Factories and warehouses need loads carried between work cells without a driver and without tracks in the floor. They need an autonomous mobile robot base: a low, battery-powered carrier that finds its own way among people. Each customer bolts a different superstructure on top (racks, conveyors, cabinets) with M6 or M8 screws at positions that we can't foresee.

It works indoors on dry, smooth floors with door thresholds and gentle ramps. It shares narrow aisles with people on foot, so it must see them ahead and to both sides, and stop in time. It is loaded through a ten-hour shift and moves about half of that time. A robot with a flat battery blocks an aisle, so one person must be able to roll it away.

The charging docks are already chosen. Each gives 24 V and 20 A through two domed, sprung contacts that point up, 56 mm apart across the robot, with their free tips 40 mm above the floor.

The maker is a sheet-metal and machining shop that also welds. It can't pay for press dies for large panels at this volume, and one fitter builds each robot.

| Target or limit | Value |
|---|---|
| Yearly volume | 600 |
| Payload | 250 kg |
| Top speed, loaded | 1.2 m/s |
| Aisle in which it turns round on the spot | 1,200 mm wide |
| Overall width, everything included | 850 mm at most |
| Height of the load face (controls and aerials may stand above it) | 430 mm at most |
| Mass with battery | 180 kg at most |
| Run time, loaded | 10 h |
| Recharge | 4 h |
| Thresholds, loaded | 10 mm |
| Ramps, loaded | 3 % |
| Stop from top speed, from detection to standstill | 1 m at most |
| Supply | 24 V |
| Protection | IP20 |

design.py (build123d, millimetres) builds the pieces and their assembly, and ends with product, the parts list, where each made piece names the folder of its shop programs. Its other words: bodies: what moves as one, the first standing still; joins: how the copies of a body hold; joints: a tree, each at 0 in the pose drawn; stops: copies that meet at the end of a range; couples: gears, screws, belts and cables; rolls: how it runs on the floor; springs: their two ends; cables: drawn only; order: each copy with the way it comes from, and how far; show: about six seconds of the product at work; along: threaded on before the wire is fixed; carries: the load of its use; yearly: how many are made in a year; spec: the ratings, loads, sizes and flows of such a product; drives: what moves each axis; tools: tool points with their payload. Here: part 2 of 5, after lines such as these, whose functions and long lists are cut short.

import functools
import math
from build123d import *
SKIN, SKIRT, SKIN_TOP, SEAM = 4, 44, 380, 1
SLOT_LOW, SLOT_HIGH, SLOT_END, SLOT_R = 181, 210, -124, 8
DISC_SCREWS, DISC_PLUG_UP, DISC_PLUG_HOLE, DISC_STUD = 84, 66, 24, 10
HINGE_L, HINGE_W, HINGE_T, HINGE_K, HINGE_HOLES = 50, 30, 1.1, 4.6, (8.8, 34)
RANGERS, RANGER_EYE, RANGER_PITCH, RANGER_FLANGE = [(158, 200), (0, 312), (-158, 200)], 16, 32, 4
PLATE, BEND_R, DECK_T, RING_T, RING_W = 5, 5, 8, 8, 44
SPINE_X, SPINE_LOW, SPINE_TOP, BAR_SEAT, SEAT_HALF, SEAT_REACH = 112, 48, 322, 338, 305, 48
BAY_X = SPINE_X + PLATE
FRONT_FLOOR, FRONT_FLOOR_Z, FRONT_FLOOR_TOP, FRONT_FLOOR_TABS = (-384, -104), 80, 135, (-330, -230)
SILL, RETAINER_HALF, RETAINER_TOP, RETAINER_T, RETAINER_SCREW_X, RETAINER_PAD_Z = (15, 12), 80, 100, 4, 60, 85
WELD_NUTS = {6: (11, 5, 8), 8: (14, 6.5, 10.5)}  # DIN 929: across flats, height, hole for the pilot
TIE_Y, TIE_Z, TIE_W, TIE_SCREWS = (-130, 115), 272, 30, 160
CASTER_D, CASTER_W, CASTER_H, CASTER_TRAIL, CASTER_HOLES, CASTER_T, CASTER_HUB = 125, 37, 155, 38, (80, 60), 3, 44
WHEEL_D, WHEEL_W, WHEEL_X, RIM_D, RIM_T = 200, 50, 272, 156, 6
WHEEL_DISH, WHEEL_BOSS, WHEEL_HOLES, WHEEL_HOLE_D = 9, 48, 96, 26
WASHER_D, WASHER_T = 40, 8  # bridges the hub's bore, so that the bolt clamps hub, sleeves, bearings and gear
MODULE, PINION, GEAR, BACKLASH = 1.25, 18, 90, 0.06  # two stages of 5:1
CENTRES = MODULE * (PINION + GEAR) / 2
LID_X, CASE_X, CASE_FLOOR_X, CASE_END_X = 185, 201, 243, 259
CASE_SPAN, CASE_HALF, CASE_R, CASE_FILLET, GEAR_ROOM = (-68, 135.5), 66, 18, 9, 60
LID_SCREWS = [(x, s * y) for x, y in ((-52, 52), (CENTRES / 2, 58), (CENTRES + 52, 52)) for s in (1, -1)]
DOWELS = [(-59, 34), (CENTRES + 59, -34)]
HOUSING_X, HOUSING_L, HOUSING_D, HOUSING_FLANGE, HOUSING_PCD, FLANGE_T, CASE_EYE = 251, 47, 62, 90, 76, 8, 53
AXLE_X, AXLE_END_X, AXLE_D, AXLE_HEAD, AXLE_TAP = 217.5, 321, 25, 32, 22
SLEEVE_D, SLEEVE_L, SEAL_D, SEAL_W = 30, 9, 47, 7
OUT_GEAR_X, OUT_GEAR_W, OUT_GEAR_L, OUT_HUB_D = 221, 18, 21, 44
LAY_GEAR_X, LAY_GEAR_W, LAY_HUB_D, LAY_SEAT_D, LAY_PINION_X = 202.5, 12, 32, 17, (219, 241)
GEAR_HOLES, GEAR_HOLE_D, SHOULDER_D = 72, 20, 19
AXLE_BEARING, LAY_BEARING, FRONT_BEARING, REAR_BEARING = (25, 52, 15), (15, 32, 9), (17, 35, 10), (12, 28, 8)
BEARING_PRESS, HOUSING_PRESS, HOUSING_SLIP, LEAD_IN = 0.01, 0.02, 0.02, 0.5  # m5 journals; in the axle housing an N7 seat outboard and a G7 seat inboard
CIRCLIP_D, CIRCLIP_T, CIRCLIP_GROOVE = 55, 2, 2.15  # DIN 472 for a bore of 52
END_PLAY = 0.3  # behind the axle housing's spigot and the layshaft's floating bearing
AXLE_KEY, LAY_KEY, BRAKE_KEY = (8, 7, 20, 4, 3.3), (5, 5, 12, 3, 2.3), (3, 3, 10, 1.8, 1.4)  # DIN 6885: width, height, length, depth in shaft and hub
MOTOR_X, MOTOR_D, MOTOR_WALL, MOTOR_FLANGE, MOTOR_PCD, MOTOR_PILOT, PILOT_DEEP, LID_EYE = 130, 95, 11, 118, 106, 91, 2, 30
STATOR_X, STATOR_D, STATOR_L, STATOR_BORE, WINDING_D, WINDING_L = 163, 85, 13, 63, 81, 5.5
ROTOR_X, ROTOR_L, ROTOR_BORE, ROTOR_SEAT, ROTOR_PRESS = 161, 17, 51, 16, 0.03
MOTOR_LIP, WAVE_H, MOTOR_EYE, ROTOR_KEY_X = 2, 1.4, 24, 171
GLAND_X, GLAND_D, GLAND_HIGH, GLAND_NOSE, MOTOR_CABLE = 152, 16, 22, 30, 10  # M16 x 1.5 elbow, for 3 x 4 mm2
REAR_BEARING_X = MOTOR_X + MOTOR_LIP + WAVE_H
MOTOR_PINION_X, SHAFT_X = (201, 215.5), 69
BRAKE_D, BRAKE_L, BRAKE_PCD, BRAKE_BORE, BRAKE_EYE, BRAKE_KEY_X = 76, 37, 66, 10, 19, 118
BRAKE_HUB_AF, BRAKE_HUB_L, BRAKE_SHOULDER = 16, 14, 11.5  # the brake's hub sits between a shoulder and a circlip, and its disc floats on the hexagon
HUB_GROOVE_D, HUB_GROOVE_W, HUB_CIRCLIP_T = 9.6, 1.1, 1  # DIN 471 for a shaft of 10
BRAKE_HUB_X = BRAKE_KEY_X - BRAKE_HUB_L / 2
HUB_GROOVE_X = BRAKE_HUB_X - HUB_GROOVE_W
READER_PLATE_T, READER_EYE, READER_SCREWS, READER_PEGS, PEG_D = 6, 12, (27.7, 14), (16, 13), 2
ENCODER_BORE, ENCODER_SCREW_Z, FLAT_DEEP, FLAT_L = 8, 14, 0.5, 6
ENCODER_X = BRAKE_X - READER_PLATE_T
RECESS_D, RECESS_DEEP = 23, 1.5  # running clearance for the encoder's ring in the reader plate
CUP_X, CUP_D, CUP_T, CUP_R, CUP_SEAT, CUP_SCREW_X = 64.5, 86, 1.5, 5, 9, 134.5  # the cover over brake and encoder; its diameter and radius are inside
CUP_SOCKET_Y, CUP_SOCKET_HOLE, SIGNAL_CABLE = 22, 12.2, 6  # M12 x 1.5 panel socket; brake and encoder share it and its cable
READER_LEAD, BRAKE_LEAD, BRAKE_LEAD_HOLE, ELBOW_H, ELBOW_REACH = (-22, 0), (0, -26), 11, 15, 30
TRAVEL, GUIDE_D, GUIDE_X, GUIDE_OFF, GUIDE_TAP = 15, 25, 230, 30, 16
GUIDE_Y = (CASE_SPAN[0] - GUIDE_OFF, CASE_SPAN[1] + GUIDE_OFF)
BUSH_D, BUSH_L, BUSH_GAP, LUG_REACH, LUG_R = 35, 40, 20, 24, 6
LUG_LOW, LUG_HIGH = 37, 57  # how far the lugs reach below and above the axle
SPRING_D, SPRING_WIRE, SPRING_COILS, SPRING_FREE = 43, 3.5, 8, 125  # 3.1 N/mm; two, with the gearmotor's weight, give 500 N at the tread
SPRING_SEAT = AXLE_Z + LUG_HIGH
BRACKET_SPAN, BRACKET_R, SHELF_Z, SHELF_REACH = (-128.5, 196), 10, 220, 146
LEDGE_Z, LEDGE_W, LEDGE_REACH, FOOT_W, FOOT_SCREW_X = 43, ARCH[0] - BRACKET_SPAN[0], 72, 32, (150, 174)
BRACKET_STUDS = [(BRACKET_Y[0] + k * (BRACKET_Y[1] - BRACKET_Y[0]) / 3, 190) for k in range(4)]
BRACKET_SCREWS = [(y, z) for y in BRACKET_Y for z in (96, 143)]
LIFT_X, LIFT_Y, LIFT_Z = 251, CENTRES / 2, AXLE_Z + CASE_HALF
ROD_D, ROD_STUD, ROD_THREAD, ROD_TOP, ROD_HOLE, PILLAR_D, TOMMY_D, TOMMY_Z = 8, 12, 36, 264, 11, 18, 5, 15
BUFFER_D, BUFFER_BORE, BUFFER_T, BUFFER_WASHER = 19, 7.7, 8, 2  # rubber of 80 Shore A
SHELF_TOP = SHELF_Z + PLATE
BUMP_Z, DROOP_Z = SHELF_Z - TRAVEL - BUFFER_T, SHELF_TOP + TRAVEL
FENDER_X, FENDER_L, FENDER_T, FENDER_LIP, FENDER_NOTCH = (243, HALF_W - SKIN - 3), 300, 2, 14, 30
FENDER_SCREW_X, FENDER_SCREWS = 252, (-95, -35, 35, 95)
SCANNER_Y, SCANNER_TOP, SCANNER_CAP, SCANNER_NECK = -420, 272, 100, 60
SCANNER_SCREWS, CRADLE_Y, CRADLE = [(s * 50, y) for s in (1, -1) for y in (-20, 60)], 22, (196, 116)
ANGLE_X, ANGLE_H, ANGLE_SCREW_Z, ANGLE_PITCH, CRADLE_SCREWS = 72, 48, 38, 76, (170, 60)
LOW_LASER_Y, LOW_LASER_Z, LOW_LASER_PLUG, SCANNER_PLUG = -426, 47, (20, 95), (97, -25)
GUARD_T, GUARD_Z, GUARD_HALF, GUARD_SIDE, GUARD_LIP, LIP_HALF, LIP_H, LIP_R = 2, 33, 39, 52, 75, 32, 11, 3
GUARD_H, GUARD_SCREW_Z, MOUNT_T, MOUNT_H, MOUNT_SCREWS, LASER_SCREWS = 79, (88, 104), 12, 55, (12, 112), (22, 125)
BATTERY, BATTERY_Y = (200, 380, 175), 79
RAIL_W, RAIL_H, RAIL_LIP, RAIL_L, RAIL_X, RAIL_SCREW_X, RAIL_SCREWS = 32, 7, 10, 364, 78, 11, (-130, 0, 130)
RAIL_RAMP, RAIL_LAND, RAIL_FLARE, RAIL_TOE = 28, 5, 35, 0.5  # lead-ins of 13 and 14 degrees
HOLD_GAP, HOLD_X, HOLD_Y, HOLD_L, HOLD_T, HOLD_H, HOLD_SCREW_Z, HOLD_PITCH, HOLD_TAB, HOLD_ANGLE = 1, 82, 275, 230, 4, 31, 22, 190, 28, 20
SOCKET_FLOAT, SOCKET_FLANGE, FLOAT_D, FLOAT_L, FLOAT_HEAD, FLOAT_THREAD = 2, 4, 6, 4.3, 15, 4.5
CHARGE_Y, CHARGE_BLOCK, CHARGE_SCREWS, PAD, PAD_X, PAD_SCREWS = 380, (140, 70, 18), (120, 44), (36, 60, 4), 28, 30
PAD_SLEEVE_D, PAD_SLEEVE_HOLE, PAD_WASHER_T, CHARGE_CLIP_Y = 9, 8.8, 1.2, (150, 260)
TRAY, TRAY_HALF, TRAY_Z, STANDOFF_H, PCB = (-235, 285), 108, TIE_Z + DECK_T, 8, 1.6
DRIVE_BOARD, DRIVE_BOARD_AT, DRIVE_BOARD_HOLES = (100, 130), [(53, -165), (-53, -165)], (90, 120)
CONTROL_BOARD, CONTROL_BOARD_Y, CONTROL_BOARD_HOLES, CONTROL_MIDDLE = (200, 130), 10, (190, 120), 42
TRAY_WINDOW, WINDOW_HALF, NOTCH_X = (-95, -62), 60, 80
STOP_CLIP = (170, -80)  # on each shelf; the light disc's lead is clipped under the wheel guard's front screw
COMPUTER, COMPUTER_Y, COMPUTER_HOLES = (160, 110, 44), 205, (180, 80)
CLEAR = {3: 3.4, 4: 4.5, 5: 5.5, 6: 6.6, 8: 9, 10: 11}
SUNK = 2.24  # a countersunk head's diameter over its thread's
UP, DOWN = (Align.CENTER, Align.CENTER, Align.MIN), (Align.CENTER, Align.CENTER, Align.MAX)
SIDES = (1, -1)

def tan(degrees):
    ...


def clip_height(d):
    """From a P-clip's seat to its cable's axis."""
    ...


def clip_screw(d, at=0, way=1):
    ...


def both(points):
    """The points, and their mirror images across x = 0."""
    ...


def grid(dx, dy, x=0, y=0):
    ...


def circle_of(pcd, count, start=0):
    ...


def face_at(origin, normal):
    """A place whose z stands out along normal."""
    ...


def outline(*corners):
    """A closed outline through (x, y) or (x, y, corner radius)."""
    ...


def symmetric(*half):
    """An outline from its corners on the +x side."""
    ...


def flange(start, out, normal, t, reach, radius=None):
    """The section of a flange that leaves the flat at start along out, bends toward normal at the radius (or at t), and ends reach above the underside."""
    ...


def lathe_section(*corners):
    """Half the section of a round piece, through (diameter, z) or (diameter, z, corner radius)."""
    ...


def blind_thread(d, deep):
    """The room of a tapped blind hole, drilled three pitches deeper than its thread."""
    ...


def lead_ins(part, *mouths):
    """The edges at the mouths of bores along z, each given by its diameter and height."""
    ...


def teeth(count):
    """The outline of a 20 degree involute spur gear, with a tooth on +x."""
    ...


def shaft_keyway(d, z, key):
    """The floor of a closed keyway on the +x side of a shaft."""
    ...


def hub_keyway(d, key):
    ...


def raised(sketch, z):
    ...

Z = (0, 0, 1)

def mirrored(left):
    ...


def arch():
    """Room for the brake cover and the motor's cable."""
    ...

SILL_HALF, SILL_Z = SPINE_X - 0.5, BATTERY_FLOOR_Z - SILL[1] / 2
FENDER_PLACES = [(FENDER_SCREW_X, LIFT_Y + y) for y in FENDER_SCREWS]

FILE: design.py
def make_left_drive_bracket():
    """Flat: x runs to the rear, y up, z out of the robot."""
    (front, rear), top, bottom = BRACKET_SPAN, SHELF_Z - BRACKET_R, LEDGE_Z + PLATE + BRACKET_R
    with BuildPart() as bracket:
        with BuildSketch():
            add(outline((front, bottom), (rear, bottom), (rear, top), (front, top)))
            add(arch(), mode=Mode.SUBTRACT)
            with Locations(*BRACKET_STUDS, *BRACKET_SCREWS):
                Circle(10.5 / 2, mode=Mode.SUBTRACT)
        extrude(amount=PLATE, dir=Z)
        extrude(flange((front, top, 0), (0, 1, 0), Z, PLATE, SHELF_REACH, BRACKET_R), rear - front, dir=(1, 0, 0))  # shelf for rods and springs
        for y in (front, rear - LEDGE_W):  # ledges for the feet
            extrude(flange((y, bottom, 0), (0, -1, 0), Z, PLATE, LEDGE_REACH, BRACKET_R), LEDGE_W, dir=(1, 0, 0))
        with Locations(*[face_at((y, SHELF_TOP, GUIDE_X - BAY_X), (0, 1, 0)) for y in GUIDE_Y]):
            Hole(CLEAR[8] / 2, PLATE + 1)
        with Locations(face_at((LIFT_Y, SHELF_TOP, LIFT_X - BAY_X), (0, 1, 0))):
            Hole(ROD_HOLE / 2, PLATE + 1)
        with Locations(*[face_at((y, SHELF_TOP, x - BAY_X), (0, 1, 0)) for x, y in (*FENDER_PLACES, (clip_screw(5, STOP_CLIP[0]), STOP_CLIP[1]))]):
            Hole(5 / 2, PLATE + 1)
        with Locations(*[face_at((y, LEDGE_Z, x - BAY_X), (0, -1, 0)) for y in GUIDE_Y for x in FOOT_SCREW_X]):
            Hole(WELD_NUTS[8][2] / 2, PLATE + 1)
    return bracket.part


def make_right_drive_bracket():
    return mirrored(make_left_drive_bracket())


def make_bracket_gusset():
    """Closes each end of the bracket, from ledge to shelf; x runs outward, y up."""
    wall, low, clip = BAY_X + PLATE, LEDGE_Z + PLATE, BRACKET_R + 2
    waist, tip = BAY_X + LEDGE_REACH - 9, BAY_X + SHELF_REACH - 5
    with BuildPart() as gusset:
        extrude(outline((wall, low + clip), (wall + clip, low), (waist, low), (waist, 145, 30), (tip, SHELF_Z - 12, 6), (tip, SHELF_Z), (wall + clip, SHELF_Z), (wall, SHELF_Z - clip)), PLATE, dir=Z)
    return gusset.part


def make_wheel_guard():
    """Screwed on the shelf, it covers the tread and carries the slack of the leads above it; x runs outward. Turned round, it serves the other side."""
    inner, bend, half = FENDER_X[0], FENDER_X[1] - 2 * FENDER_T, FENDER_L / 2
    with BuildPart() as guard:
        with BuildSketch():
            add(outline((inner, -half, 6), (bend, -half), (bend, half), (inner, half, 6)))
            with Locations((inner, 0)):  # the lift rod's buffer lands on the shelf
                SlotCenterToCenter(2 * (LIFT_X - inner), FENDER_NOTCH, mode=Mode.SUBTRACT)
            with Locations(*[(FENDER_SCREW_X, y) for y in FENDER_SCREWS]):
                Circle(CLEAR[5] / 2, mode=Mode.SUBTRACT)
        extrude(amount=FENDER_T, dir=Z)
        extrude(flange((bend, 0, 0), (1, 0, 0), Z, FENDER_T, FENDER_LIP), half, both=True)
    return guard.part


def make_guide_foot():
    """Screwed under a ledge; it holds a rod's lower end."""
    start, end = FOOT_SCREW_X[0] - FOOT_W / 2, GUIDE_X + FOOT_W / 2
    with BuildPart() as foot:
        with BuildSketch():
            with Locations(((start + end) / 2, 0)):
                RectangleRounded(end - start, FOOT_W, 8)
            with Locations(*[(x, 0) for x in (*FOOT_SCREW_X, GUIDE_X)]):
                Circle(CLEAR[8] / 2, mode=Mode.SUBTRACT)
        extrude(amount=PLATE / 2, both=True)
    return foot.part


GUIDE_L, GUIDE_LEAD = SHELF_Z - LEDGE_Z, 1.5


def make_guide_rod():
    with BuildPart() as rod:
        Cylinder(GUIDE_D / 2, GUIDE_L, align=UP)
        chamfer(rod.edges().filter_by(GeomType.CIRCLE), GUIDE_LEAD)
        with Locations(Location((0, 0, GUIDE_L)), Location((0, 0, 0), (180, 0, 0))):
            add(blind_thread(8, GUIDE_TAP), mode=Mode.SUBTRACT)
    return rod.part


def rod_profile():
    """From below, with the gear case's top at z = 0: M8 stud and its relief, pillar, and the shank that ends in M8."""
    pillar, top = BUMP_Z - LIFT_Z, ROD_TOP - LIFT_Z
    return [(6.4, -ROD_STUD), (ROD_D, 0.8 - ROD_STUD), (ROD_D, -2), (6.2, -2), (6.2, 0), (PILLAR_D, 0), (PILLAR_D, pillar - 1), (PILLAR_D - 2, pillar), (ROD_D, pillar), (ROD_D, top - 0.8), (6.4, top)]


def make_lift_rod():
    profile = rod_profile()
    with BuildPart() as rod:
        revolve(lathe_section((0, profile[0][1]), *profile, (0, profile[-1][1])), Axis.Z)
        with Locations(face_at((0, 0, TOMMY_Z), (1, 0, 0))):
            Hole(TOMMY_D / 2)  # for the bar that tightens it
    return rod.part


def ring(outside, bore, length):
    with BuildPart() as part:
        Cylinder(outside / 2, length, align=UP)
        Hole(bore / 2)
    return part.part


def make_spring():
    """The room of the coil at its fitted length; it is wound to SPRING_FREE."""
    return ring(SPRING_D, SPRING_D - 2 * SPRING_WIRE, SHELF_Z - SPRING_SEAT)


def make_buffer():
    return ring(BUFFER_D, BUFFER_BORE, BUFFER_T)


# ---------------------------------------------------------------- Gearbox and motor: x runs to the rear, z out along the axle


def lid_outline():
    front, rear = CASE_SPAN
    return outline((front, -CASE_HALF, CASE_R), (rear, -CASE_HALF, CASE_R), (rear, CASE_HALF, CASE_R), (front, CASE_HALF, CASE_R))


def case_outline(up):
    """up: the way along y, 1 or -1, in which the lugs reach further; there the case slopes down to them."""
    (front, rear), ends = CASE_SPAN, (GUIDE_Y[0] - LUG_REACH, GUIDE_Y[1] + LUG_REACH)
    edge = lambda way, lug, slope: [(ends[0], way * lug, LUG_R), (front, way * lug, CASE_FILLET), (front + slope, way * CASE_HALF, CASE_R),
                                    (rear - slope, way * CASE_HALF, CASE_R), (rear, way * lug, CASE_FILLET), (ends[1], way * lug, LUG_R)]
    return outline(*edge(up, LUG_HIGH, CASE_HALF - LUG_HIGH), *reversed(edge(-up, LUG_LOW, 0)))


def gear_case(up):
    """The gear case is the wheel's carriage too, with a lug for a guide rod at each end. The lugs reach further up than down, so each side has its own."""
    long, floor = CASE_END_X - CASE_X, CASE_FLOOR_X - CASE_X
    with BuildPart() as case:
        extrude(case_outline(up), long, dir=Z)
        with Locations((0, 0), (CENTRES, 0)):
            Cylinder(GEAR_ROOM, floor, align=UP, mode=Mode.SUBTRACT)
        Hole(CASE_EYE / 2)
        with Locations((0, 0, long)):
            Cylinder(HOUSING_D / 2, CASE_END_X - HOUSING_X + END_PLAY, align=DOWN, mode=Mode.SUBTRACT)
        with Locations((CENTRES, 0, floor)):
            Cylinder(LAY_BEARING[1] / 2, LAY_BEARING[2], align=UP, mode=Mode.SUBTRACT)
            Cylinder(LAY_BEARING[1] / 2 - 2, LAY_BEARING[2] + 1, align=UP, mode=Mode.SUBTRACT)
            Hole(6 / 2)  # a pin backs the layshaft through this while its second bearing is pressed on
        with Locations(*circle_of(HOUSING_PCD, 4, 45)):
            Hole(6 / 2)
        with Locations(*[Location((x, y, 0), (180, 0, 0)) for x, y in LID_SCREWS]):
            add(blind_thread(6, 16), mode=Mode.SUBTRACT)
        with Locations(*DOWELS):
            Cylinder(5 / 2, 10, align=UP, mode=Mode.SUBTRACT)
        with Locations(*[face_at((y, s * (LUG_HIGH if s == up else LUG_LOW), GUIDE_X - CASE_X), (0, s, 0)) for s in SIDES for y in GUIDE_Y]):
            CounterSinkHole(BUSH_D / 2, BUSH_D / 2 + LEAD_IN, (LUG_LOW + LUG_HIGH) / 2 + 1, 90)
        with Locations(face_at((LIFT_Y, up * CASE_HALF, LIFT_X - CASE_X), (0, up, 0))):
            add(blind_thread(ROD_D, ROD_STUD + 2), mode=Mode.SUBTRACT)
        chamfer(lead_ins(case, (HOUSING_D, long), (LAY_BEARING[1], floor)), LEAD_IN)
    return case.part


def make_left_gear_case():
    return gear_case(1)


def make_right_gear_case():
    return gear_case(-1)


def make_gear_lid():
    thick = CASE_X - LID_X
    with BuildPart() as lid:
        extrude(lid_outline(), thick, dir=Z)
        Cylinder(MOTOR_PILOT / 2, PILOT_DEEP, align=UP, mode=Mode.SUBTRACT)
        Cylinder(FRONT_BEARING[1] / 2, PILOT_DEEP + FRONT_BEARING[2], align=UP, mode=Mode.SUBTRACT)
        Hole(LID_EYE / 2)
        with Locations((CENTRES, 0, thick)):
            Cylinder(LAY_BEARING[1] / 2, LAY_BEARING[2] + END_PLAY, align=DOWN, mode=Mode.SUBTRACT)
            Cylinder(LAY_BEARING[1] / 2 - 2, LAY_BEARING[2] + END_PLAY + 1, align=DOWN, mode=Mode.SUBTRACT)
        with Locations(*LID_SCREWS):
            Hole(CLEAR[6] / 2)
        with Locations(*DOWELS):
            Hole(5.02 / 2)
        with Locations(*[Location((x, y, 0), (180, 0, 0)) for x, y in circle_of(MOTOR_PCD, 4, 45)]):
            add(blind_thread(5, 10), mode=Mode.SUBTRACT)
        chamfer(lead_ins(lid, (MOTOR_PILOT, 0), (FRONT_BEARING[1], PILOT_DEEP), (LAY_BEARING[1], thick)), LEAD_IN)
    return lid.part


HOUSING_BORE_L = 2 * AXLE_BEARING[2] + SLEEVE_L
CIRCLIP_Z = HOUSING_BORE_L - AXLE_BEARING[2] - CIRCLIP_T
GROOVE_Z = (CIRCLIP_Z - 0.05, CIRCLIP_Z - 0.05 + CIRCLIP_GROOVE)


def make_axle_housing():
    """The outboard bearing is pressed to a shoulder and held by a circlip; the inboard one floats."""
    spigot, seat, press, slip = HOUSING_D - 0.04, CASE_END_X - HOUSING_X, AXLE_BEARING[1] - HOUSING_PRESS, AXLE_BEARING[1] + HOUSING_SLIP
    with BuildPart() as housing:
        revolve(lathe_section((slip + 1, 0), (spigot - 1, 0), (spigot, 0.5), (spigot, seat), (HOUSING_FLANGE, seat), (HOUSING_FLANGE, seat + FLANGE_T), (HOUSING_D, seat + FLANGE_T),
                              (HOUSING_D, HOUSING_L - 1), (HOUSING_D - 2, HOUSING_L), (SEAL_D + 1, HOUSING_L), (SEAL_D, HOUSING_L - 0.5), (SEAL_D, HOUSING_BORE_L), (press, HOUSING_BORE_L),
                              (press, GROOVE_Z[1]), (CIRCLIP_D, GROOVE_Z[1]), (CIRCLIP_D, GROOVE_Z[0]), (slip, GROOVE_Z[0]), (slip, 0.5)), Axis.Z)
        with Locations(*circle_of(HOUSING_PCD, 4, 45)):
            Hole(CLEAR[6] / 2)
    return housing.part


HUB_X = HOUSING_X + HOUSING_BORE_L + SLEEVE_L
AXLE_KEY_X = (OUT_GEAR_X + OUT_GEAR_L / 2, HUB_X + AXLE_KEY[2] / 2 + 0.5)


def axle_profile():
    head, seat, end = OUT_GEAR_X - AXLE_X, HUB_X - SLEEVE_L + 1 - AXLE_X, AXLE_END_X - AXLE_X
    journal, hub_d = AXLE_D + BEARING_PRESS, AXLE_D - 0.03
    return [(AXLE_HEAD - 1, 0), (AXLE_HEAD, 0.5), (AXLE_HEAD, head), (journal, head), (journal, seat), (hub_d, seat + 0.5), (hub_d, end - 0.7), (hub_d - 1.4, end)]


def make_axle():
    profile = axle_profile()
    with BuildPart() as axle:
        revolve(lathe_section((0, 0), *profile, (0, profile[-1][1])), Axis.Z)
        for x in AXLE_KEY_X:
            extrude(shaft_keyway(AXLE_D, x - AXLE_X, AXLE_KEY), AXLE_KEY[3], mode=Mode.SUBTRACT)
        with Locations((0, 0, profile[-1][1])):
            add(blind_thread(10, AXLE_TAP), mode=Mode.SUBTRACT)
    return axle.part


SLEEVE_BORE = AXLE_D + 0.05


def make_axle_sleeve():
    with BuildPart() as sleeve:
        add(ring(SLEEVE_D, SLEEVE_BORE, SLEEVE_L))
        chamfer(sleeve.edges().filter_by(GeomType.CIRCLE), 0.3)
    return sleeve.part


def gear_wheel(width, length, hub, bore, key):
    with BuildPart() as gear:
        extrude(teeth(GEAR), width, dir=Z)
        Cylinder(hub / 2, length, align=UP)
        Hole(bore / 2)
        chamfer(gear.edges().filter_by(GeomType.CIRCLE).filter_by(lambda e: abs(e.radius - bore / 2) < 0.01), 0.5)
        with Locations(*circle_of(GEAR_HOLES, 6, 30)):
            Hole(GEAR_HOLE_D / 2)
        extrude(hub_keyway(bore, key), length, dir=Z, mode=Mode.SUBTRACT)
    return gear.part


def make_output_gear():
    return gear_wheel(OUT_GEAR_W, OUT_GEAR_L, OUT_HUB_D, SLEEVE_BORE, AXLE_KEY)


def make_lay_gear():
    return gear_wheel(LAY_GEAR_W, LAY_PINION_X[0] - LAY_GEAR_X, LAY_HUB_D, LAY_SEAT_D, LAY_KEY)


LAYSHAFT_X = CASE_X - LAY_BEARING[2]
LAY_KEY_X = (LAY_GEAR_X + LAY_PINION_X[0]) / 2
PINION_D = MODULE * (PINION + 2)


def layshaft_profile():
    """(diameter, station) from the lid's end; the pinion stands on the shoulder's diameter."""
    d, seat, end = LAY_BEARING[0] + BEARING_PRESS, LAY_SEAT_D - 0.03, CASE_FLOOR_X + LAY_BEARING[2]
    return [(d - 1, LAYSHAFT_X), (d, LAYSHAFT_X + 0.5), (d, LAY_GEAR_X + 0.2), (seat - 0.6, LAY_GEAR_X + 0.2), (seat, LAY_GEAR_X + 0.5), (seat, LAY_PINION_X[0]),
            (SHOULDER_D, LAY_PINION_X[0]), (SHOULDER_D, CASE_FLOOR_X), (d, CASE_FLOOR_X), (d, end - 0.5), (d - 1, end)]


def pinion_shaft(profile, pinion, *keyways):
    """keyways: (diameter, station, key)."""
    start, end = profile[0][1], profile[-1][1]
    with BuildPart() as shaft:
        revolve(lathe_section((0, 0), *[(d, x - start) for d, x in profile], (0, end - start)), Axis.Z)
        extrude(raised(teeth(PINION), pinion[0] - start), pinion[1] - pinion[0], dir=Z)
        for d, x, key in keyways:
            extrude(shaft_keyway(d, x - start, key), key[3] + 1, mode=Mode.SUBTRACT)
    return shaft.part


def make_layshaft():
    return pinion_shaft(layshaft_profile(), LAY_PINION_X, (LAY_SEAT_D, LAY_KEY_X, LAY_KEY))


FRONT_BEARING_X = LID_X + PILOT_DEEP


def motor_shaft_profile():
    """(diameter, station): encoder, brake hub and its shoulder, rear bearing, rotor hub, front bearing, shoulder."""
    encoder, brake, hub = ENCODER_BORE - 0.03, BRAKE_BORE - 0.03, ROTOR_SEAT + ROTOR_PRESS
    rear, front = REAR_BEARING_X + REAR_BEARING[2], FRONT_BEARING_X + FRONT_BEARING[2]
    rear_d, front_d = REAR_BEARING[0] + BEARING_PRESS, FRONT_BEARING[0] + BEARING_PRESS
    return [(encoder - 1, SHAFT_X), (encoder, SHAFT_X + 0.5), (encoder, ENCODER_X), (brake, ENCODER_X), (brake, BRAKE_HUB_X + BRAKE_HUB_L), (BRAKE_SHOULDER, BRAKE_HUB_X + BRAKE_HUB_L),
            (BRAKE_SHOULDER, REAR_BEARING_X - 0.5), (rear_d, REAR_BEARING_X), (rear_d, rear), (hub - 1, rear), (hub, rear + 1), (hub, FRONT_BEARING_X),
            (front_d, FRONT_BEARING_X + 0.5), (front_d, front), (SHOULDER_D, front), (SHOULDER_D, MOTOR_PINION_X[1])]


FLAT_X, FLAT_R = ENCODER_X - ENCODER_SCREW_Z, ENCODER_BORE / 2 - FLAT_DEEP


def make_motor_shaft():
    with BuildPart() as shaft:
        add(pinion_shaft(motor_shaft_profile(), MOTOR_PINION_X, (BRAKE_BORE, BRAKE_KEY_X, BRAKE_KEY), (ROTOR_SEAT, ROTOR_KEY_X, LAY_KEY)))
        with Locations(face_at((FLAT_R, 0, FLAT_X - SHAFT_X), (1, 0, 0))):  # clocks the encoder's ring in line with the rotor's key
            Box(ENCODER_BORE, FLAT_L, ENCODER_BORE, align=UP, mode=Mode.SUBTRACT)
        near, far = (x - SHAFT_X for x in (HUB_GROOVE_X, BRAKE_HUB_X))
        revolve(lathe_section((HUB_GROOVE_D, near), (BRAKE_BORE, near), (BRAKE_BORE, far), (HUB_GROOVE_D, far)), Axis.Z, mode=Mode.SUBTRACT)  # for the circlip
    return shaft.part


def rotor_hub_profile():
    """The magnet ring is bonded against the collar; the nose bears on the front bearing's inner ring."""
    seat, end = ROTOR_BORE - 0.04, FRONT_BEARING_X - ROTOR_X
    return [(seat - 1, 0), (seat, 0.5), (seat, ROTOR_L), (55, ROTOR_L), (55, ROTOR_L + 2), (30, ROTOR_L + 2), (30, end - 1), (22.5, end - 1), (22.5, end)]


def make_rotor_hub():
    profile = rotor_hub_profile()
    end = profile[-1][1]
    with BuildPart() as hub:
        revolve(lathe_section((ROTOR_SEAT, 0), *profile, (ROTOR_SEAT + 1, end), (ROTOR_SEAT, end - 0.5)), Axis.Z)
        extrude(hub_keyway(ROTOR_SEAT, LAY_KEY), end, dir=Z, mode=Mode.SUBTRACT)  # the key drives it when the warm hub has lost its grip
    return hub.part


def motor_housing_profiles():
    """Outside and inside, each from the rim round the brake to the pilot; the brake's seat is z = 0."""
    seat, end, pilot, bore = LID_X - MOTOR_X, LID_X + PILOT_DEEP - 0.2 - MOTOR_X, MOTOR_PILOT - 0.08, STATOR_D + 0.05
    lip, stator, rim, spigot, recess = MOTOR_LIP, STATOR_X - MOTOR_X, -PILOT_DEEP, CUP_D - 0.3, BRAKE_D + 0.05
    outside = [(spigot - 1, rim), (spigot, rim + 0.5), (spigot, CUP_SEAT), (MOTOR_D - 2, CUP_SEAT), (MOTOR_D, CUP_SEAT + 1), (MOTOR_D, seat - FLANGE_T),
               (MOTOR_FLANGE, seat - FLANGE_T), (MOTOR_FLANGE, seat), (pilot, seat), (pilot, end - 0.4), (pilot - 0.8, end)]
    inside = [(recess + 1, rim), (recess, rim + 0.5), (recess, 0), (MOTOR_EYE, 0), (MOTOR_EYE, lip), (REAR_BEARING[1], lip), (REAR_BEARING[1], MOTOR_WALL + 0.5),
              (REAR_BEARING[1] + 1, MOTOR_WALL + 1), (WINDING_D + 1, MOTOR_WALL + 1), (WINDING_D + 1, stator), (bore, stator), (bore, end - 0.5), (bore + 1, end)]
    return outside, inside


BRAKE_SCREWS, CUP_TAP = circle_of(BRAKE_PCD, 3), 8
READER_SCREW_AT, READER_PEG_AT = ([(-x, s * y) for s in SIDES] for x, y in (READER_SCREWS, READER_PEGS))


def make_motor_housing():
    outside, inside = motor_housing_profiles()
    with BuildPart() as housing:
        revolve(lathe_section(*outside, *reversed(inside)), Axis.Z)
        with Locations(*circle_of(MOTOR_PCD, 4, 45)):
            Hole(CLEAR[5] / 2)
        with Locations(*BRAKE_SCREWS):
            Cylinder(4 / 2, MOTOR_WALL + 1, align=UP, mode=Mode.SUBTRACT)
        with Locations(*[face_at((0, s * CUP_D / 2, CUP_SCREW_X - MOTOR_X), (0, s, 0)) for s in SIDES]):
            add(blind_thread(4, CUP_TAP), mode=Mode.SUBTRACT)
        with Locations(face_at((-MOTOR_D / 2, 0, GLAND_X - MOTOR_X), (-1, 0, 0))):
            Hole(GLAND_D / 2, 9)  # M16 x 1.5 cable gland
    return housing.part


def reader_plate_profile():
    """From the spigot that enters the brake's back; the reader's face is z = 0."""
    spigot, end = BRAKE_EYE - 0.04, READER_PLATE_T + PILOT_DEEP
    return [(spigot - 1, end), (spigot, end - 0.5), (spigot, READER_PLATE_T), (BRAKE_D, READER_PLATE_T), (BRAKE_D, 0)]


def make_reader_plate():
    profile = reader_plate_profile()
    with BuildPart() as plate:
        revolve(lathe_section((READER_EYE, profile[0][1]), *profile, (READER_EYE, 0)), Axis.Z)
        Cylinder(RECESS_D / 2, RECESS_DEEP, align=UP, mode=Mode.SUBTRACT)
        for places, d in ((BRAKE_SCREWS, CLEAR[4]), (READER_SCREW_AT, 3), (READER_PEG_AT, PEG_D), ([BRAKE_LEAD], BRAKE_LEAD_HOLE)):
            with Locations(*places):
                Hole(d / 2)
    return plate.part


CUP_L = MOTOR_X + CUP_SEAT - 0.5 - CUP_X


def make_brake_cover():
    """Keeps swarf, film and water from the brake and the encoder; its closed end is z = 0."""
    outside = CUP_D + 2 * CUP_T
    with BuildPart() as cover:
        revolve(lathe_section((0, 0), (outside, 0, CUP_R + CUP_T), (outside, CUP_L), (CUP_D, CUP_L), (CUP_D, CUP_T, CUP_R), (0, CUP_T)), Axis.Z)
        with Locations((CUP_SOCKET_Y, 0)):
            Hole(CUP_SOCKET_HOLE / 2)
        with Locations(face_at((0, 0, CUP_SCREW_X - CUP_X), (0, 1, 0))):
            Hole(CLEAR[4] / 2)
    return cover.part


def make_wheel_hub():
    web, inside = HUB_X - WHEEL_X, RIM_D - 2 * RIM_T
    with BuildPart() as hub:
        revolve(lathe_section((inside + 1, 0), (RIM_D, 0), (RIM_D, WHEEL_W), (AXLE_D, WHEEL_W), (AXLE_D, web + 0.5), (AXLE_D + 1, web), (inside, web), (inside, 0.5)), Axis.Z)
        revolve(lathe_section((WHEEL_BOSS, WHEEL_W), (inside, WHEEL_W), (inside, WHEEL_W - WHEEL_DISH), (WHEEL_BOSS, WHEEL_W - WHEEL_DISH)), Axis.Z, mode=Mode.SUBTRACT)
        with Locations(*circle_of(WHEEL_HOLES, 6, 30)):
            Hole(WHEEL_HOLE_D / 2)
        extrude(hub_keyway(AXLE_D, AXLE_KEY), WHEEL_W, dir=Z, mode=Mode.SUBTRACT)
    return hub.part


def make_wheel_washer():
    with BuildPart() as washer:
        add(ring(WASHER_D, CLEAR[10], WASHER_T))
        chamfer(lead_ins(washer, (WASHER_D, WASHER_T)), 1)
    return washer.part


def make_tread():
    with BuildPart() as tread:
        revolve(lathe_section((RIM_D, 0), (WHEEL_D, 0, 4), (WHEEL_D, WHEEL_W, 4), (RIM_D, WHEEL_W)), Axis.Z)
    return tread.part


# ---------------------------------------------------------------- Mounts for sensors, battery and boards


def make_scanner_cradle():
    """Lies on the two angles; its wide holes take up the spines' spacing."""
    with BuildPart() as cradle:
        with BuildSketch():
            with Locations((0, CRADLE_Y)):
                RectangleRounded(*CRADLE, 5)
                RectangleRounded(70, 70, 10, mode=Mode.SUBTRACT)
            with Locations(*SCANNER_SCREWS):
                Circle(CLEAR[5] / 2, mode=Mode.SUBTRACT)
            with Locations(*grid(*CRADLE_SCREWS, 0, CRADLE_Y)):
                Circle(CLEAR[6] / 2, mode=Mode.SUBTRACT)
        extrude(amount=PLATE, dir=Z)
    return cradle.part


def make_cradle_angle():
    bend, half = SPINE_X - PLATE - BEND_R, CRADLE[1] / 2
    with BuildPart() as angle:
        with BuildSketch():
            add(outline((ANGLE_X, -half, 4), (bend, -half), (bend, half), (ANGLE_X, half, 4)))
            with Locations(*[(CRADLE_SCREWS[0] / 2, s * CRADLE_SCREWS[1] / 2) for s in SIDES]):
                Circle(5 / 2, mode=Mode.SUBTRACT)
        extrude(amount=PLATE, dir=Z)
        extrude(flange((bend, 0, 0), (1, 0, 0), Z, PLATE, ANGLE_H), half, both=True)
        with Locations(*[face_at((SPINE_X, s * ANGLE_PITCH / 2, ANGLE_SCREW_Z), (1, 0, 0)) for s in SIDES]):
            Hole(5 / 2, PLATE + 1)
    return angle.part


def make_laser_guard():
    """From its rear edge at y = 0. Its sides run on, as low as the lip, past the laser's window."""
    half, lip = GUARD_HALF - 2 * GUARD_T, 2 * GUARD_T - GUARD_LIP
    with BuildPart() as guard:
        extrude(symmetric((half, 0), (half, lip)), GUARD_T, dir=Z)
        for s in SIDES:
            extrude(flange((s * half, 0, 0), (s, 0, 0), Z, GUARD_T, GUARD_H), -lip, dir=(0, -1, 0))
        extrude(Plane.YZ * outline((-GUARD_SIDE, GUARD_H), (-GUARD_SIDE, LIP_H, LIP_R), (lip, LIP_H), (lip, GUARD_H)), GUARD_HALF, both=True, mode=Mode.SUBTRACT)
        extrude(flange((0, lip, 0), (0, -1, 0), Z, GUARD_T, LIP_H), LIP_HALF, both=True)
        fillet(guard.edges().filter_by(Axis.Y).filter_by(lambda e: abs(e.center().Z - LIP_H) < 0.01 and e.center().Y < lip), LIP_R)
        with Locations(*[face_at((s * GUARD_HALF, -MOUNT_T / 2, z - GUARD_Z), (s, 0, 0)) for s in SIDES for z in GUARD_SCREW_Z]):
            Hole(CLEAR[4] / 2, GUARD_T + 1)
    return guard.part


MOUNT_HALF = GUARD_HALF - GUARD_T


def make_laser_mount():
    """x across, y up, z toward the nose."""
    with BuildPart() as mount:
        extrude(symmetric((MOUNT_HALF, 0), (MOUNT_HALF, MOUNT_H)), MOUNT_T, dir=Z)
        for (x, z), d in ((MOUNT_SCREWS, 5), (LASER_SCREWS, CLEAR[3])):
            with Locations(*both([(x, z - FRONT_FLOOR_Z)])):
                Hole(d / 2)
        with Locations(*[face_at((s * MOUNT_HALF, z - FRONT_FLOOR_Z, MOUNT_T / 2), (s, 0, 0)) for s in SIDES for z in GUARD_SCREW_Z]):
            add(blind_thread(4, 10), mode=Mode.SUBTRACT)
    return mount.part


RAIL_STEP = BATTERY[0] / 2 + 1 - RAIL_X


def rail_lead_ins(s):
    """At the end toward s: the flare as (x, y) and the ramp as (y, z), each from its inner end."""
    crest = RAIL_L / 2 - RAIL_RAMP
    tip = crest - RAIL_LAND
    return [(RAIL_STEP, s * (tip - RAIL_FLARE)), (RAIL_W, s * tip)], [(s * crest, RAIL_H), (s * RAIL_L / 2, RAIL_TOE)]


def make_battery_rail():
    """Both ends lead in, so that it serves either side: a ramp lifts the battery off the floor, then the flared lip centres it."""
    end = RAIL_L / 2
    with BuildPart() as rail:
        extrude(Plane.XZ * outline((0, 0), (RAIL_W, 0), (RAIL_W, RAIL_H + RAIL_LIP), (RAIL_STEP, RAIL_H + RAIL_LIP), (RAIL_STEP, RAIL_H), (0, RAIL_H)), end, both=True)
        for s in SIDES:
            flare, ramp = rail_lead_ins(s)
            extrude(raised(outline(*flare, (RAIL_W, s * end), (RAIL_STEP, s * end)), RAIL_H), RAIL_LIP, dir=Z, mode=Mode.SUBTRACT)
            extrude(Plane.YZ * outline(*ramp, (s * end, RAIL_H)), RAIL_W, dir=(1, 0, 0), mode=Mode.SUBTRACT)
        with Locations(*[(RAIL_SCREW_X, y, RAIL_H) for y in RAIL_SCREWS]):
            CounterSinkHole(CLEAR[4] / 2, SUNK * 4 / 2, counter_sink_angle=90)
    return rail.part


def make_battery_keeper():
    """Screwed inside a spine, over the battery's edge. Both ends are bent up as lead-ins, so that it serves either side."""
    bend, half, knee = SPINE_X - 2 * HOLD_T, HOLD_L / 2, HOLD_L / 2 + 2 * HOLD_T
    slope = Vector(1, tan(HOLD_ANGLE)).normalized()
    tip = Vector(knee, 0) + slope * HOLD_TAB
    section = symmetric((knee, 0, 2 * HOLD_T), (tip.X, tip.Y), (tip.X - HOLD_T * slope.Y, tip.Y + HOLD_T * slope.X), (knee - HOLD_T * tan(HOLD_ANGLE / 2), HOLD_T, HOLD_T))
    with BuildPart() as keeper:
        extrude(Plane.YZ.offset(HOLD_X) * section, bend - HOLD_X, dir=(1, 0, 0))
        extrude(flange((bend, 0, 0), (1, 0, 0), Z, HOLD_T, HOLD_H), half, both=True)
        with Locations(*[face_at((SPINE_X, s * HOLD_PITCH / 2, HOLD_SCREW_Z), (1, 0, 0)) for s in SIDES]):
            Hole(5 / 2, HOLD_T + 1)
    return keeper.part


def make_battery_retainer():
    """Flat: x across, y up, z toward the door."""
    with BuildPart() as retainer:
        extrude(symmetric((RETAINER_HALF, SKIRT, 4), (RETAINER_HALF, RETAINER_TOP, 8)), RETAINER_T, dir=Z)
        with Locations(*both([(RETAINER_SCREW_X, SILL_Z, RETAINER_T)])):
            CounterSinkHole(CLEAR[5] / 2, SUNK * 5 / 2, counter_sink_angle=90)
    return retainer.part


PAD_BOLTS = grid(2 * PAD_X, PAD_SCREWS)


def make_charge_block():
    with BuildPart() as block:
        with BuildSketch():
            Rectangle(*CHARGE_BLOCK[:2])
            with Locations(*PAD_BOLTS):  # brass sleeves in these carry the current and the screws' force
                Circle(PAD_SLEEVE_HOLE / 2, mode=Mode.SUBTRACT)
        extrude(amount=CHARGE_BLOCK[2])
        with Locations(*[Location((x, y, 0), (180, 0, 0)) for x, y in grid(*CHARGE_SCREWS)]):  # sunk, out of reach of the dock's contacts
            CounterSinkHole(CLEAR[5] / 2, SUNK * 5 / 2, counter_sink_angle=90)
    return block.part


def make_charge_pad():
    with BuildPart() as pad:
        with BuildSketch():
            RectangleRounded(*PAD[:2], 5)
        extrude(amount=PAD[2])
        with Locations(*[(0, s * PAD_SCREWS / 2, PAD[2]) for s in SIDES]):
            CounterSinkHole(CLEAR[5] / 2, SUNK * 5 / 2, counter_sink_angle=90)
    return pad.part


DRIVE_HOLES = [(s * DRIVE_BOARD_HOLES[0] / 2, j * DRIVE_BOARD_HOLES[1] / 2) for s in SIDES for j in (1, 0, -1)]
CONTROL_HOLES = grid(*CONTROL_BOARD_HOLES) + [(0, s * CONTROL_MIDDLE) for s in SIDES]
BOARD_POSTS = [(at[0] + x, at[1] + y) for at in DRIVE_BOARD_AT for x, y in DRIVE_HOLES] + [(x, CONTROL_BOARD_Y + y) for x, y in CONTROL_HOLES]
TRAY_SCREWS = [(s * TIE_SCREWS / 2, y) for y in TIE_Y for s in SIDES]

def make_electronics_tray():
    with BuildPart() as tray:
        with BuildSketch():
            front, rear = TRAY_WINDOW  # the cables come up through the window and the two notches
            add(symmetric((TRAY_HALF, TRAY[0], 6), (TRAY_HALF, front, 3), (NOTCH_X, front, 6), (NOTCH_X, rear, 6), (TRAY_HALF, rear, 3), (TRAY_HALF, TRAY[1], 6)))
            add(symmetric((WINDOW_HALF, front, 6), (WINDOW_HALF, rear, 6)), mode=Mode.SUBTRACT)
            with Locations(*BOARD_POSTS):
                Circle(3 / 2, mode=Mode.SUBTRACT)
            with Locations(*grid(*COMPUTER_HOLES, 0, COMPUTER_Y)):
                Circle(4 / 2, mode=Mode.SUBTRACT)
        extrude(amount=SKIN, dir=Z)
        with Locations(*[(x, y, SKIN) for x, y in TRAY_SCREWS]):
            CounterSinkHole(CLEAR[5] / 2, SUNK * 5 / 2, counter_sink_angle=90)
    return tray.part


def bare_board(size, holes):
    with BuildPart() as board:
        with BuildSketch():
            RectangleRounded(*size, 3)
            with Locations(*holes):
                Circle(3.2 / 2, mode=Mode.SUBTRACT)
        extrude(amount=PCB)
    return board.part


def make_drive_board():
    return bare_board(DRIVE_BOARD, DRIVE_HOLES)


def make_control_board():
    return bare_board(CONTROL_BOARD, CONTROL_HOLES)


# ---------------------------------------------------------------- Bought: fasteners, bearings and seals

KEY_AF = {3: 2.5, 4: 3, 5: 4, 6: 5, 8: 6}
CLIP_LEGS = 1.6


def turned(*corners):
    with BuildPart() as part:
        revolve(lathe_section(*corners), Axis.Z)
    return part.part


def hexagon(across, z=0):
    with BuildSketch(Plane.XY.offset(z), mode=Mode.PRIVATE) as sketch:
        RegularPolygon(across / 2, 6, major_radius=False)
    return sketch.sketch


def socket_screw(d, length, head, across, deep):
    """head: its (diameter, z) from the shank up."""
    tip, top = 0.1 * d, head[-1][1]
    with BuildPart() as screw:
        revolve(lathe_section((0, -length), (d - 2 * tip, -length), (d, tip - length), *head, (0, top)), Axis.Z)
        extrude(hexagon(across, top), -deep, mode=Mode.SUBTRACT)
    return screw.part


@functools.cache
def make_cap_screw(d, length):
    head = {3: 5.5, 4: 7, 5: 8.5, 6: 10, 8: 13}[d]
    return socket_screw(d, length, [(d, 0), (head, 0), (head, 0.9 * d), (0.9 * head, d)], KEY_AF[d], 0.55 * d)


@functools.cache
def make_sunk_screw(d, length):
    return socket_screw(d, length, [(d, (d - SUNK * d) / 2), (SUNK * d, 0)], {3: 2, 4: 2.5, 5: 3, 6: 4}[d], 0.44 * d)


@functools.cache
def make_button_screw(d, length):
    head, high = {4: 7.6, 5: 9.5, 6: 10.5, 8: 14}[d], 0.55 * d
    return socket_screw(d, length, [(d, 0), (head, 0), (head, 0.15 * high), (0.8 * head, 0.65 * high), (0.5 * head, high)], {4: 2.5, 5: 3, 6: 4, 8: 5}[d], 0.35 * d)


def make_wheel_bolt():
    with BuildPart() as bolt:
        Cylinder(5, 25, align=DOWN)
        extrude(hexagon(16), 6.4)
    return bolt.part


def hex_nut(d, across, high, collar=None, flange_d=None):
    with BuildPart() as nut:
        extrude(hexagon(across), high)
        if collar:
            Cylinder(0.45 * across, collar, align=UP)
        if flange_d:
            Cylinder(flange_d / 2, 1.2, align=UP)
        Hole(d / 2)
    return nut.part


def make_weld_nut(d):
    across, high, pilot = WELD_NUTS[d]
    with BuildPart() as nut:
        extrude(hexagon(across), high)
        Cylinder(pilot / 2 - 0.1, 0.8, align=DOWN)
        Hole(d / 2)
    return nut.part


def make_hinge_screw(length):
    with BuildPart() as screw:
        revolve(lathe_section((0, -length), (2.4, -length), (3, 0.3 - length), (3, -HINGE_T), (3.3, -HINGE_T), (5.5, 0), (0, 0)), Axis.Z)
        for turn in (0, 90):
            Box(2.9, 0.7, 1, rotation=(0, 0, turn), align=DOWN, mode=Mode.SUBTRACT)
    return screw.part


def make_wave_washer():
    """At its working height; 3.4 high when free, it presses with 40 N."""
    wave, turns = (WAVE_H - 0.3) / 2, [math.radians(10 * k) for k in range(36)]
    rims = [Edge.make_spline([(d / 2 * math.cos(a), d / 2 * math.sin(a), wave + wave * math.cos(3 * a)) for a in turns], periodic=True) for d in (23, 27.6)]
    with BuildPart() as washer:
        extrude(Face.make_surface_from_curves(*rims), 0.3, dir=Z)
    return washer.part


def make_clip(d):
    """Seated on z = 0, with the cable along y and the screw at +x."""
    with BuildPart() as clip:
        extrude(outline((0, -6), (clip_screw(d) + 6, -6, 4.8), (clip_screw(d) + 6, 6, 4.8), (0, 6)), CLIP_LEGS, dir=Z)
        with Locations(face_at((0, 0, clip_height(d)), (0, 1, 0))):
            Cylinder(clip_height(d) - 0.05, 14.4)
            Cylinder(d / 2, 14.4, mode=Mode.SUBTRACT)
        with Locations((clip_screw(d), 0)):
            Hole(5.3 / 2)
    return clip.part


def make_window_trim():
    """A U-section round the tray's window, from its underside at z = 0."""
    window = lambda grow: symmetric((WINDOW_HALF + grow, TRAY_WINDOW[0] - grow, 6 + grow), (WINDOW_HALF + grow, TRAY_WINDOW[1] + grow, 6 + grow))
    with BuildPart() as trim:
        extrude(window(0), SKIN, dir=Z)
        for z in (-1.5, SKIN):
            extrude(raised(window(4), z), 1.5, dir=Z)
        extrude(window(-1.5), 2 * SKIN, dir=Z, both=True, mode=Mode.SUBTRACT)
    return trim.part


def make_weld_stud():
    return turned((0, 0), (9, 0), (9, 1), (7.2, 1), (7.2, 2), (8, 2), (8, 15.3), (6.6, 16), (0, 16))


def make_cover_stud():
    return turned((0, 0), (7, 0), (7, 1), (6, 1), (6, DISC_STUD), (4, DISC_STUD), (4, 2), (0, 2))


def standoff(d, across, high, stud):
    with BuildPart() as post:
        extrude(hexagon(across), high)
        Cylinder(d / 2, stud, align=DOWN)
        with Locations((0, 0, high)):
            Cylinder(d / 2, 2 * d, align=DOWN, mode=Mode.SUBTRACT)
    return post.part


def make_dowel():
    return turned((0, 0), (4, 0), (5, 0.5), (5, 15.5), (4, 16), (0, 16))


def make_key(key):
    with BuildPart() as part:
        with BuildSketch():
            SlotOverall(key[2], key[0])
        extrude(amount=key[1])
    return part.part


def bearing_rings(size):
    bore, outside, wide = size
    split = bore + 0.32 * (outside - bore)
    race = lambda d, half: [(d, 0), (d, wide / 2 - half), (d + 2, wide / 2 - half), (d + 2, wide / 2 + half), (d, wide / 2 + half), (d, wide)]
    return turned((bore, 0), *race(split, wide / 5), (bore, wide)), turned((outside, 0), *race(split + 0.5, wide / 5 + 0.02), (outside, wide))


def make_shaft_seal():
    return turned((SEAL_D - 1, 0), (SEAL_D, 0.7), (SEAL_D, SEAL_W), (SEAL_D - 4, SEAL_W), (SEAL_D - 4.5, 2), (SLEEVE_D + 4.5, 2), (SLEEVE_D + 4.5, 6.5), (SLEEVE_D + 3, 6.5), (SLEEVE_D, 5), (SLEEVE_D + 3, 2), (SLEEVE_D + 3, 0))


def make_guide_bush():
    bore = GUIDE_D + 0.04
    return turned((bore, 1), (bore + 4, 1), (bore + 4, 0), (BUSH_D - 1.4, 0), (BUSH_D, 0.7), (BUSH_D, BUSH_L - 0.7), (BUSH_D - 1.4, BUSH_L), (bore + 4, BUSH_L), (bore + 4, BUSH_L - 1), (bore, BUSH_L - 1))


def make_circlip():
    with BuildPart() as clip:
        with BuildSketch():
            Circle(CIRCLIP_D / 2)
            with Locations((0, -1)):
                Circle(CIRCLIP_D / 2 - 3.7, mode=Mode.SUBTRACT)
            with Locations(*both([(6.3, -23.3)])):
                RectangleRounded(5, 5.4, 1)
                Circle(2.5 / 2, mode=Mode.SUBTRACT)
            Rectangle(7.6, CIRCLIP_D, align=(Align.CENTER, Align.MAX), mode=Mode.SUBTRACT)
            Circle(CIRCLIP_D / 2, mode=Mode.INTERSECT)
        extrude(amount=CIRCLIP_T)
    return clip.part


def make_hub_circlip():
    floor, lug = HUB_GROOVE_D / 2, 3.2
    with BuildPart() as clip:
        with BuildSketch():
            with Locations((0, 0.35)):
                Circle(floor + 1.45)
            Rectangle(8.4, floor + lug, align=(Align.CENTER, Align.MAX))
            Circle(floor + lug, mode=Mode.INTERSECT)
            Circle(floor, mode=Mode.SUBTRACT)
            Rectangle(2.4, BRAKE_BORE, align=(Align.CENTER, Align.MAX), mode=Mode.SUBTRACT)
            with Locations(*both([(2.7, -5.9)])):
                Circle(1.5 / 2, mode=Mode.SUBTRACT)
        extrude(amount=HUB_CIRCLIP_T)
    return clip.part


def make_float_screw():
    """From its shoulder's seat at z = 0; the shoulder is longer than the socket's flange is thick."""
    return socket_screw(4, FLOAT_THREAD, [(4, 0), (FLOAT_D, 0), (FLOAT_D, FLOAT_L), (FLOAT_HEAD, FLOAT_L), (FLOAT_HEAD, FLOAT_L + 2), (FLOAT_HEAD - 1, FLOAT_L + 2.5)], KEY_AF[4], 2)


def make_grommet(hole, bore, t):
    return turned((bore, -2), (hole + 1, -2), (hole + 3, 0), (hole, 0), (hole, t), (hole + 3, t), (hole + 1, t + 2), (bore, t + 2))


def make_lead_bush():
    """Slit along its length, it closes round the brake's lead once the plug has passed the hole. Its collar sits on z = 0."""
    hole, bore, collar, shank = BRAKE_LEAD_HOLE, 3, 1.5, READER_PLATE_T - 1
    return turned((bore, -collar), (hole + 2, -collar), (hole + 2, 0), (hole, 0), (hole, shank - 1), (hole - 1, shank), (bore, shank))


def make_gland():
    """An elbow, whose mouth points along +x."""
    body, bore = GLAND_D / 2 + 1, MOTOR_CABLE / 2 + 0.2
    mouth = face_at((GLAND_NOSE, 0, GLAND_HIGH), (1, 0, 0))
    with BuildPart() as gland:
        Cylinder(GLAND_D / 2, 6, align=DOWN)
        extrude(hexagon(20), 4)
        Cylinder(body, GLAND_HIGH + body + 1, align=UP)
        with Locations(mouth):
            Cylinder(body - 1, GLAND_NOSE, align=DOWN)
        extrude(mouth * hexagon(20), -16)
        with Locations(mouth):
            Hole(bore, GLAND_NOSE)
        with Locations((0, 0, GLAND_HIGH + bore + 1)):
            Cylinder(bore + 0.5, 2 * GLAND_HIGH, align=DOWN, mode=Mode.SUBTRACT)
    return gland.part


# ---------------------------------------------------------------- Bought: motor, brake and encoder


def make_stator():
    end, slot = STATOR_L + WINDING_L, STATOR_BORE + 2.6
    with BuildPart() as stator:
        revolve(lathe_section((STATOR_BORE, 0), (slot, 0), (slot, -WINDING_L, 1.5), (WINDING_D - 1, -WINDING_L, 1.5), (WINDING_D - 1, 0), (STATOR_D, 0),
                              (STATOR_D, STATOR_L), (WINDING_D - 1, STATOR_L), (WINDING_D - 1, end, 1.5), (slot, end, 1.5), (slot, STATOR_L), (STATOR_BORE, STATOR_L)), Axis.Z)
        with PolarLocations(STATOR_BORE / 2, 18):
            Box(2.4, 1.2, STATOR_L, align=UP, mode=Mode.SUBTRACT)
    return stator.part


def make_rotor():
    with BuildPart() as rotor:
        add(ring(STATOR_BORE - 1.2, ROTOR_BORE, ROTOR_L))
        with PolarLocations(STATOR_BORE / 2, 20):
            Box(6, 0.5, ROTOR_L, align=UP, mode=Mode.SUBTRACT)
    return rotor.part


def make_brake_body():
    """Flange on z = 0, three sleeves, then armature and coil."""
    with BuildPart() as body:
        Cylinder(BRAKE_D / 2, BRAKE_L, align=UP)
        with Locations((0, 0, 5)):
            Cylinder(BRAKE_D / 2, 5.7, align=UP, mode=Mode.SUBTRACT)
        with Locations(*BRAKE_SCREWS):
            Cylinder(3.5, BRAKE_L, align=UP)
            Hole(4.3 / 2)
        Hole(BRAKE_EYE / 2)
    return body.part


def make_brake_disc():
    with BuildPart() as disc:
        with BuildSketch(Plane.XY.offset(5.1)):
            Circle(57 / 2)
            add(hexagon(BRAKE_HUB_AF + 0.1), mode=Mode.SUBTRACT)
        extrude(amount=5.5)
    return disc.part


def make_brake_hub():
    with BuildPart() as hub:
        extrude(hexagon(BRAKE_HUB_AF), BRAKE_HUB_L)
        Hole(BRAKE_BORE / 2)
        extrude(hub_keyway(BRAKE_BORE, BRAKE_KEY), BRAKE_HUB_L, dir=Z, mode=Mode.SUBTRACT)
    return hub.part


def make_encoder_ring():
    with BuildPart() as part:
        revolve(lathe_section((ENCODER_BORE, 0), (20.4, 0), (20.4, 10), (15, 10), (15, 18), (ENCODER_BORE, 18)), Axis.Z)
        with Locations(face_at((7.5, 0, ENCODER_SCREW_Z), (1, 0, 0))):
            Hole(3 / 2, 5)
    return part.part


def make_encoder_reader():
    with BuildPart() as reader:
        extrude(outline((-10.7, -17.5, 1.5), (-35.7, -17.5, 1.5), (-35.7, 17.5, 1.5), (-10.7, 17.5, 1.5)), 10, dir=Z)
        with Locations(*[(x, y, 10) for x, y in READER_SCREW_AT]):
            CounterBoreHole(CLEAR[3] / 2, 2.9, 3)
        with Locations(*READER_PEG_AT):
            Cylinder(PEG_D / 2 - 0.02, 3, align=DOWN)
    return reader.part


# ---------------------------------------------------------------- Bought: casters; the plate's top is z = 0 and the wheel trails at +y

CASTER_AXLE = (0, CASTER_TRAIL, CASTER_D / 2 - CASTER_H)
CASTER_CROWN = -14


def make_caster_plate():
    with BuildPart() as plate:
        with BuildSketch():
            RectangleRounded(100, 85, 7.5)
            with GridLocations(*CASTER_HOLES, 2, 2):
                Circle(CLEAR[8] / 2, mode=Mode.SUBTRACT)
        extrude(amount=-CASTER_T)
        head = CASTER_CROWN - CASTER_T - 0.2
        revolve(lathe_section((0, -CASTER_T), (59, -CASTER_T), (59, -8), (12, -8), (12, head), (18, head), (12, head - 3), (0, head - 3)), Axis.Z)  # upper race and king pin
    return plate.part


def make_caster_fork():
    with BuildPart() as fork:
        half = CASTER_HUB / 2
        extrude(Plane.XZ * symmetric((half + CASTER_T, -CASTER_H), (half + CASTER_T, CASTER_CROWN, 7.5)), CASTER_D, both=True)
        extrude(Plane.XZ * symmetric((half, -CASTER_H), (half, CASTER_CROWN - CASTER_T, 4.5)), CASTER_D, both=True, mode=Mode.SUBTRACT)
        _, y, z = CASTER_AXLE
        extrude(Plane.YZ * outline((-32, CASTER_CROWN), (32, CASTER_CROWN), (y + 15, z - 13, 10), (y - 10, z - 13, 10), (-32, CASTER_CROWN - 11)), CASTER_D, both=True, mode=Mode.INTERSECT)
        revolve(lathe_section((0, CASTER_CROWN), (64, CASTER_CROWN), (60, -8.1), (0, -8.1)), Axis.Z)  # lower race
        Hole(6.1, 20)
        with Locations(face_at(CASTER_AXLE, (1, 0, 0))):
            Cylinder(5, CASTER_HUB + 2 * CASTER_T + 12)
        for s in SIDES:  # axle bolt's head and nut
            extrude(face_at((s * (half + CASTER_T), y, z), (s, 0, 0)) * hexagon(16), 6)
    return fork.part


CASTER_RIM = 105


def make_caster_centre():
    half = CASTER_W / 2
    with BuildPart() as centre:
        side = [(10.2, CASTER_HUB / 2 - 0.2), (30, CASTER_HUB / 2 - 0.2), (34, 4), (CASTER_RIM - 10, 4), (CASTER_RIM - 7, half), (CASTER_RIM, half), (CASTER_RIM, 6), (CASTER_RIM + 4, 6)]
        revolve(lathe_section(*side, *[(d, -z) for d, z in reversed(side)]), Axis.Z)
        with PolarLocations(32, 6):
            Box(36, 4, CASTER_W - 10)
    return centre.part


def make_caster_tyre():
    half = CASTER_W / 2
    return turned((CASTER_RIM, -half), (CASTER_D, -half, 5), (CASTER_D, half, 5), (CASTER_RIM, half),
                  (CASTER_RIM, 6), (CASTER_RIM + 4, 6), (CASTER_RIM + 4, -6), (CASTER_RIM, -6))


# ---------------------------------------------------------------- Bought: sensors, supply and controls


def make_scanner():
    """Hung head down from its base at z = 0, so that the window lies in the slot."""
    neck, cap = SLOT_HIGH - 5 - SCANNER_TOP, SLOT_LOW + 1 - SCANNER_TOP
    with BuildPart() as scanner:
        extrude(symmetric((66, -50, 30), (66, 85, 8)), 54, dir=(0, 0, -1))
        revolve(lathe_section((0, -54), (SCANNER_NECK, -54), (SCANNER_NECK, neck), (84, cap), (SCANNER_CAP, cap, 2), (SCANNER_CAP, cap - 12, 3), (0, cap - 12)), Axis.Z)
        with Locations(*SCANNER_SCREWS):
            Cylinder(5 / 2, 9, align=DOWN, mode=Mode.SUBTRACT)
        with Locations(face_at((0, *SCANNER_PLUG), (0, 1, 0))):
            Cylinder(8, 12, align=DOWN)  # keyed plug
    return scanner.part


def make_low_laser():
    """Hung head down; the tip of its window is z = 0."""
    with BuildPart() as laser:
        revolve(lathe_section((0, 0), (29, 0, 3), (40, 31), (0, 31)), Axis.Z)
        extrude(raised(symmetric((30, -30, 10), (30, 30, 3)), 31), 54, dir=Z)
        with Locations(*[face_at((s * LASER_SCREWS[0], 30, LASER_SCREWS[1] - LOW_LASER_Z), (0, 1, 0)) for s in SIDES]):
            Hole(3 / 2, 6)
        with Locations(face_at((0, *LOW_LASER_PLUG), (0, 1, 0))):
            Cylinder(6, 30, align=DOWN)  # keyed plug
        with Locations((0, -4, 85)):
            Box(13, 13, 10, align=UP)
    return laser.part


def make_ranger():
    """Looks along -z through the tail plate."""
    with BuildPart() as ranger:
        extrude(symmetric((11, -22, 3), (11, 22, 3)), RANGER_FLANGE, dir=Z)
        Box(22, 22, 16, align=UP)
        Cylinder(RANGER_EYE / 2, PLATE + SKIN - 1, align=DOWN)
        with GridLocations(1, RANGER_PITCH, 1, 2):
            Hole(CLEAR[4] / 2)
    return ranger.part
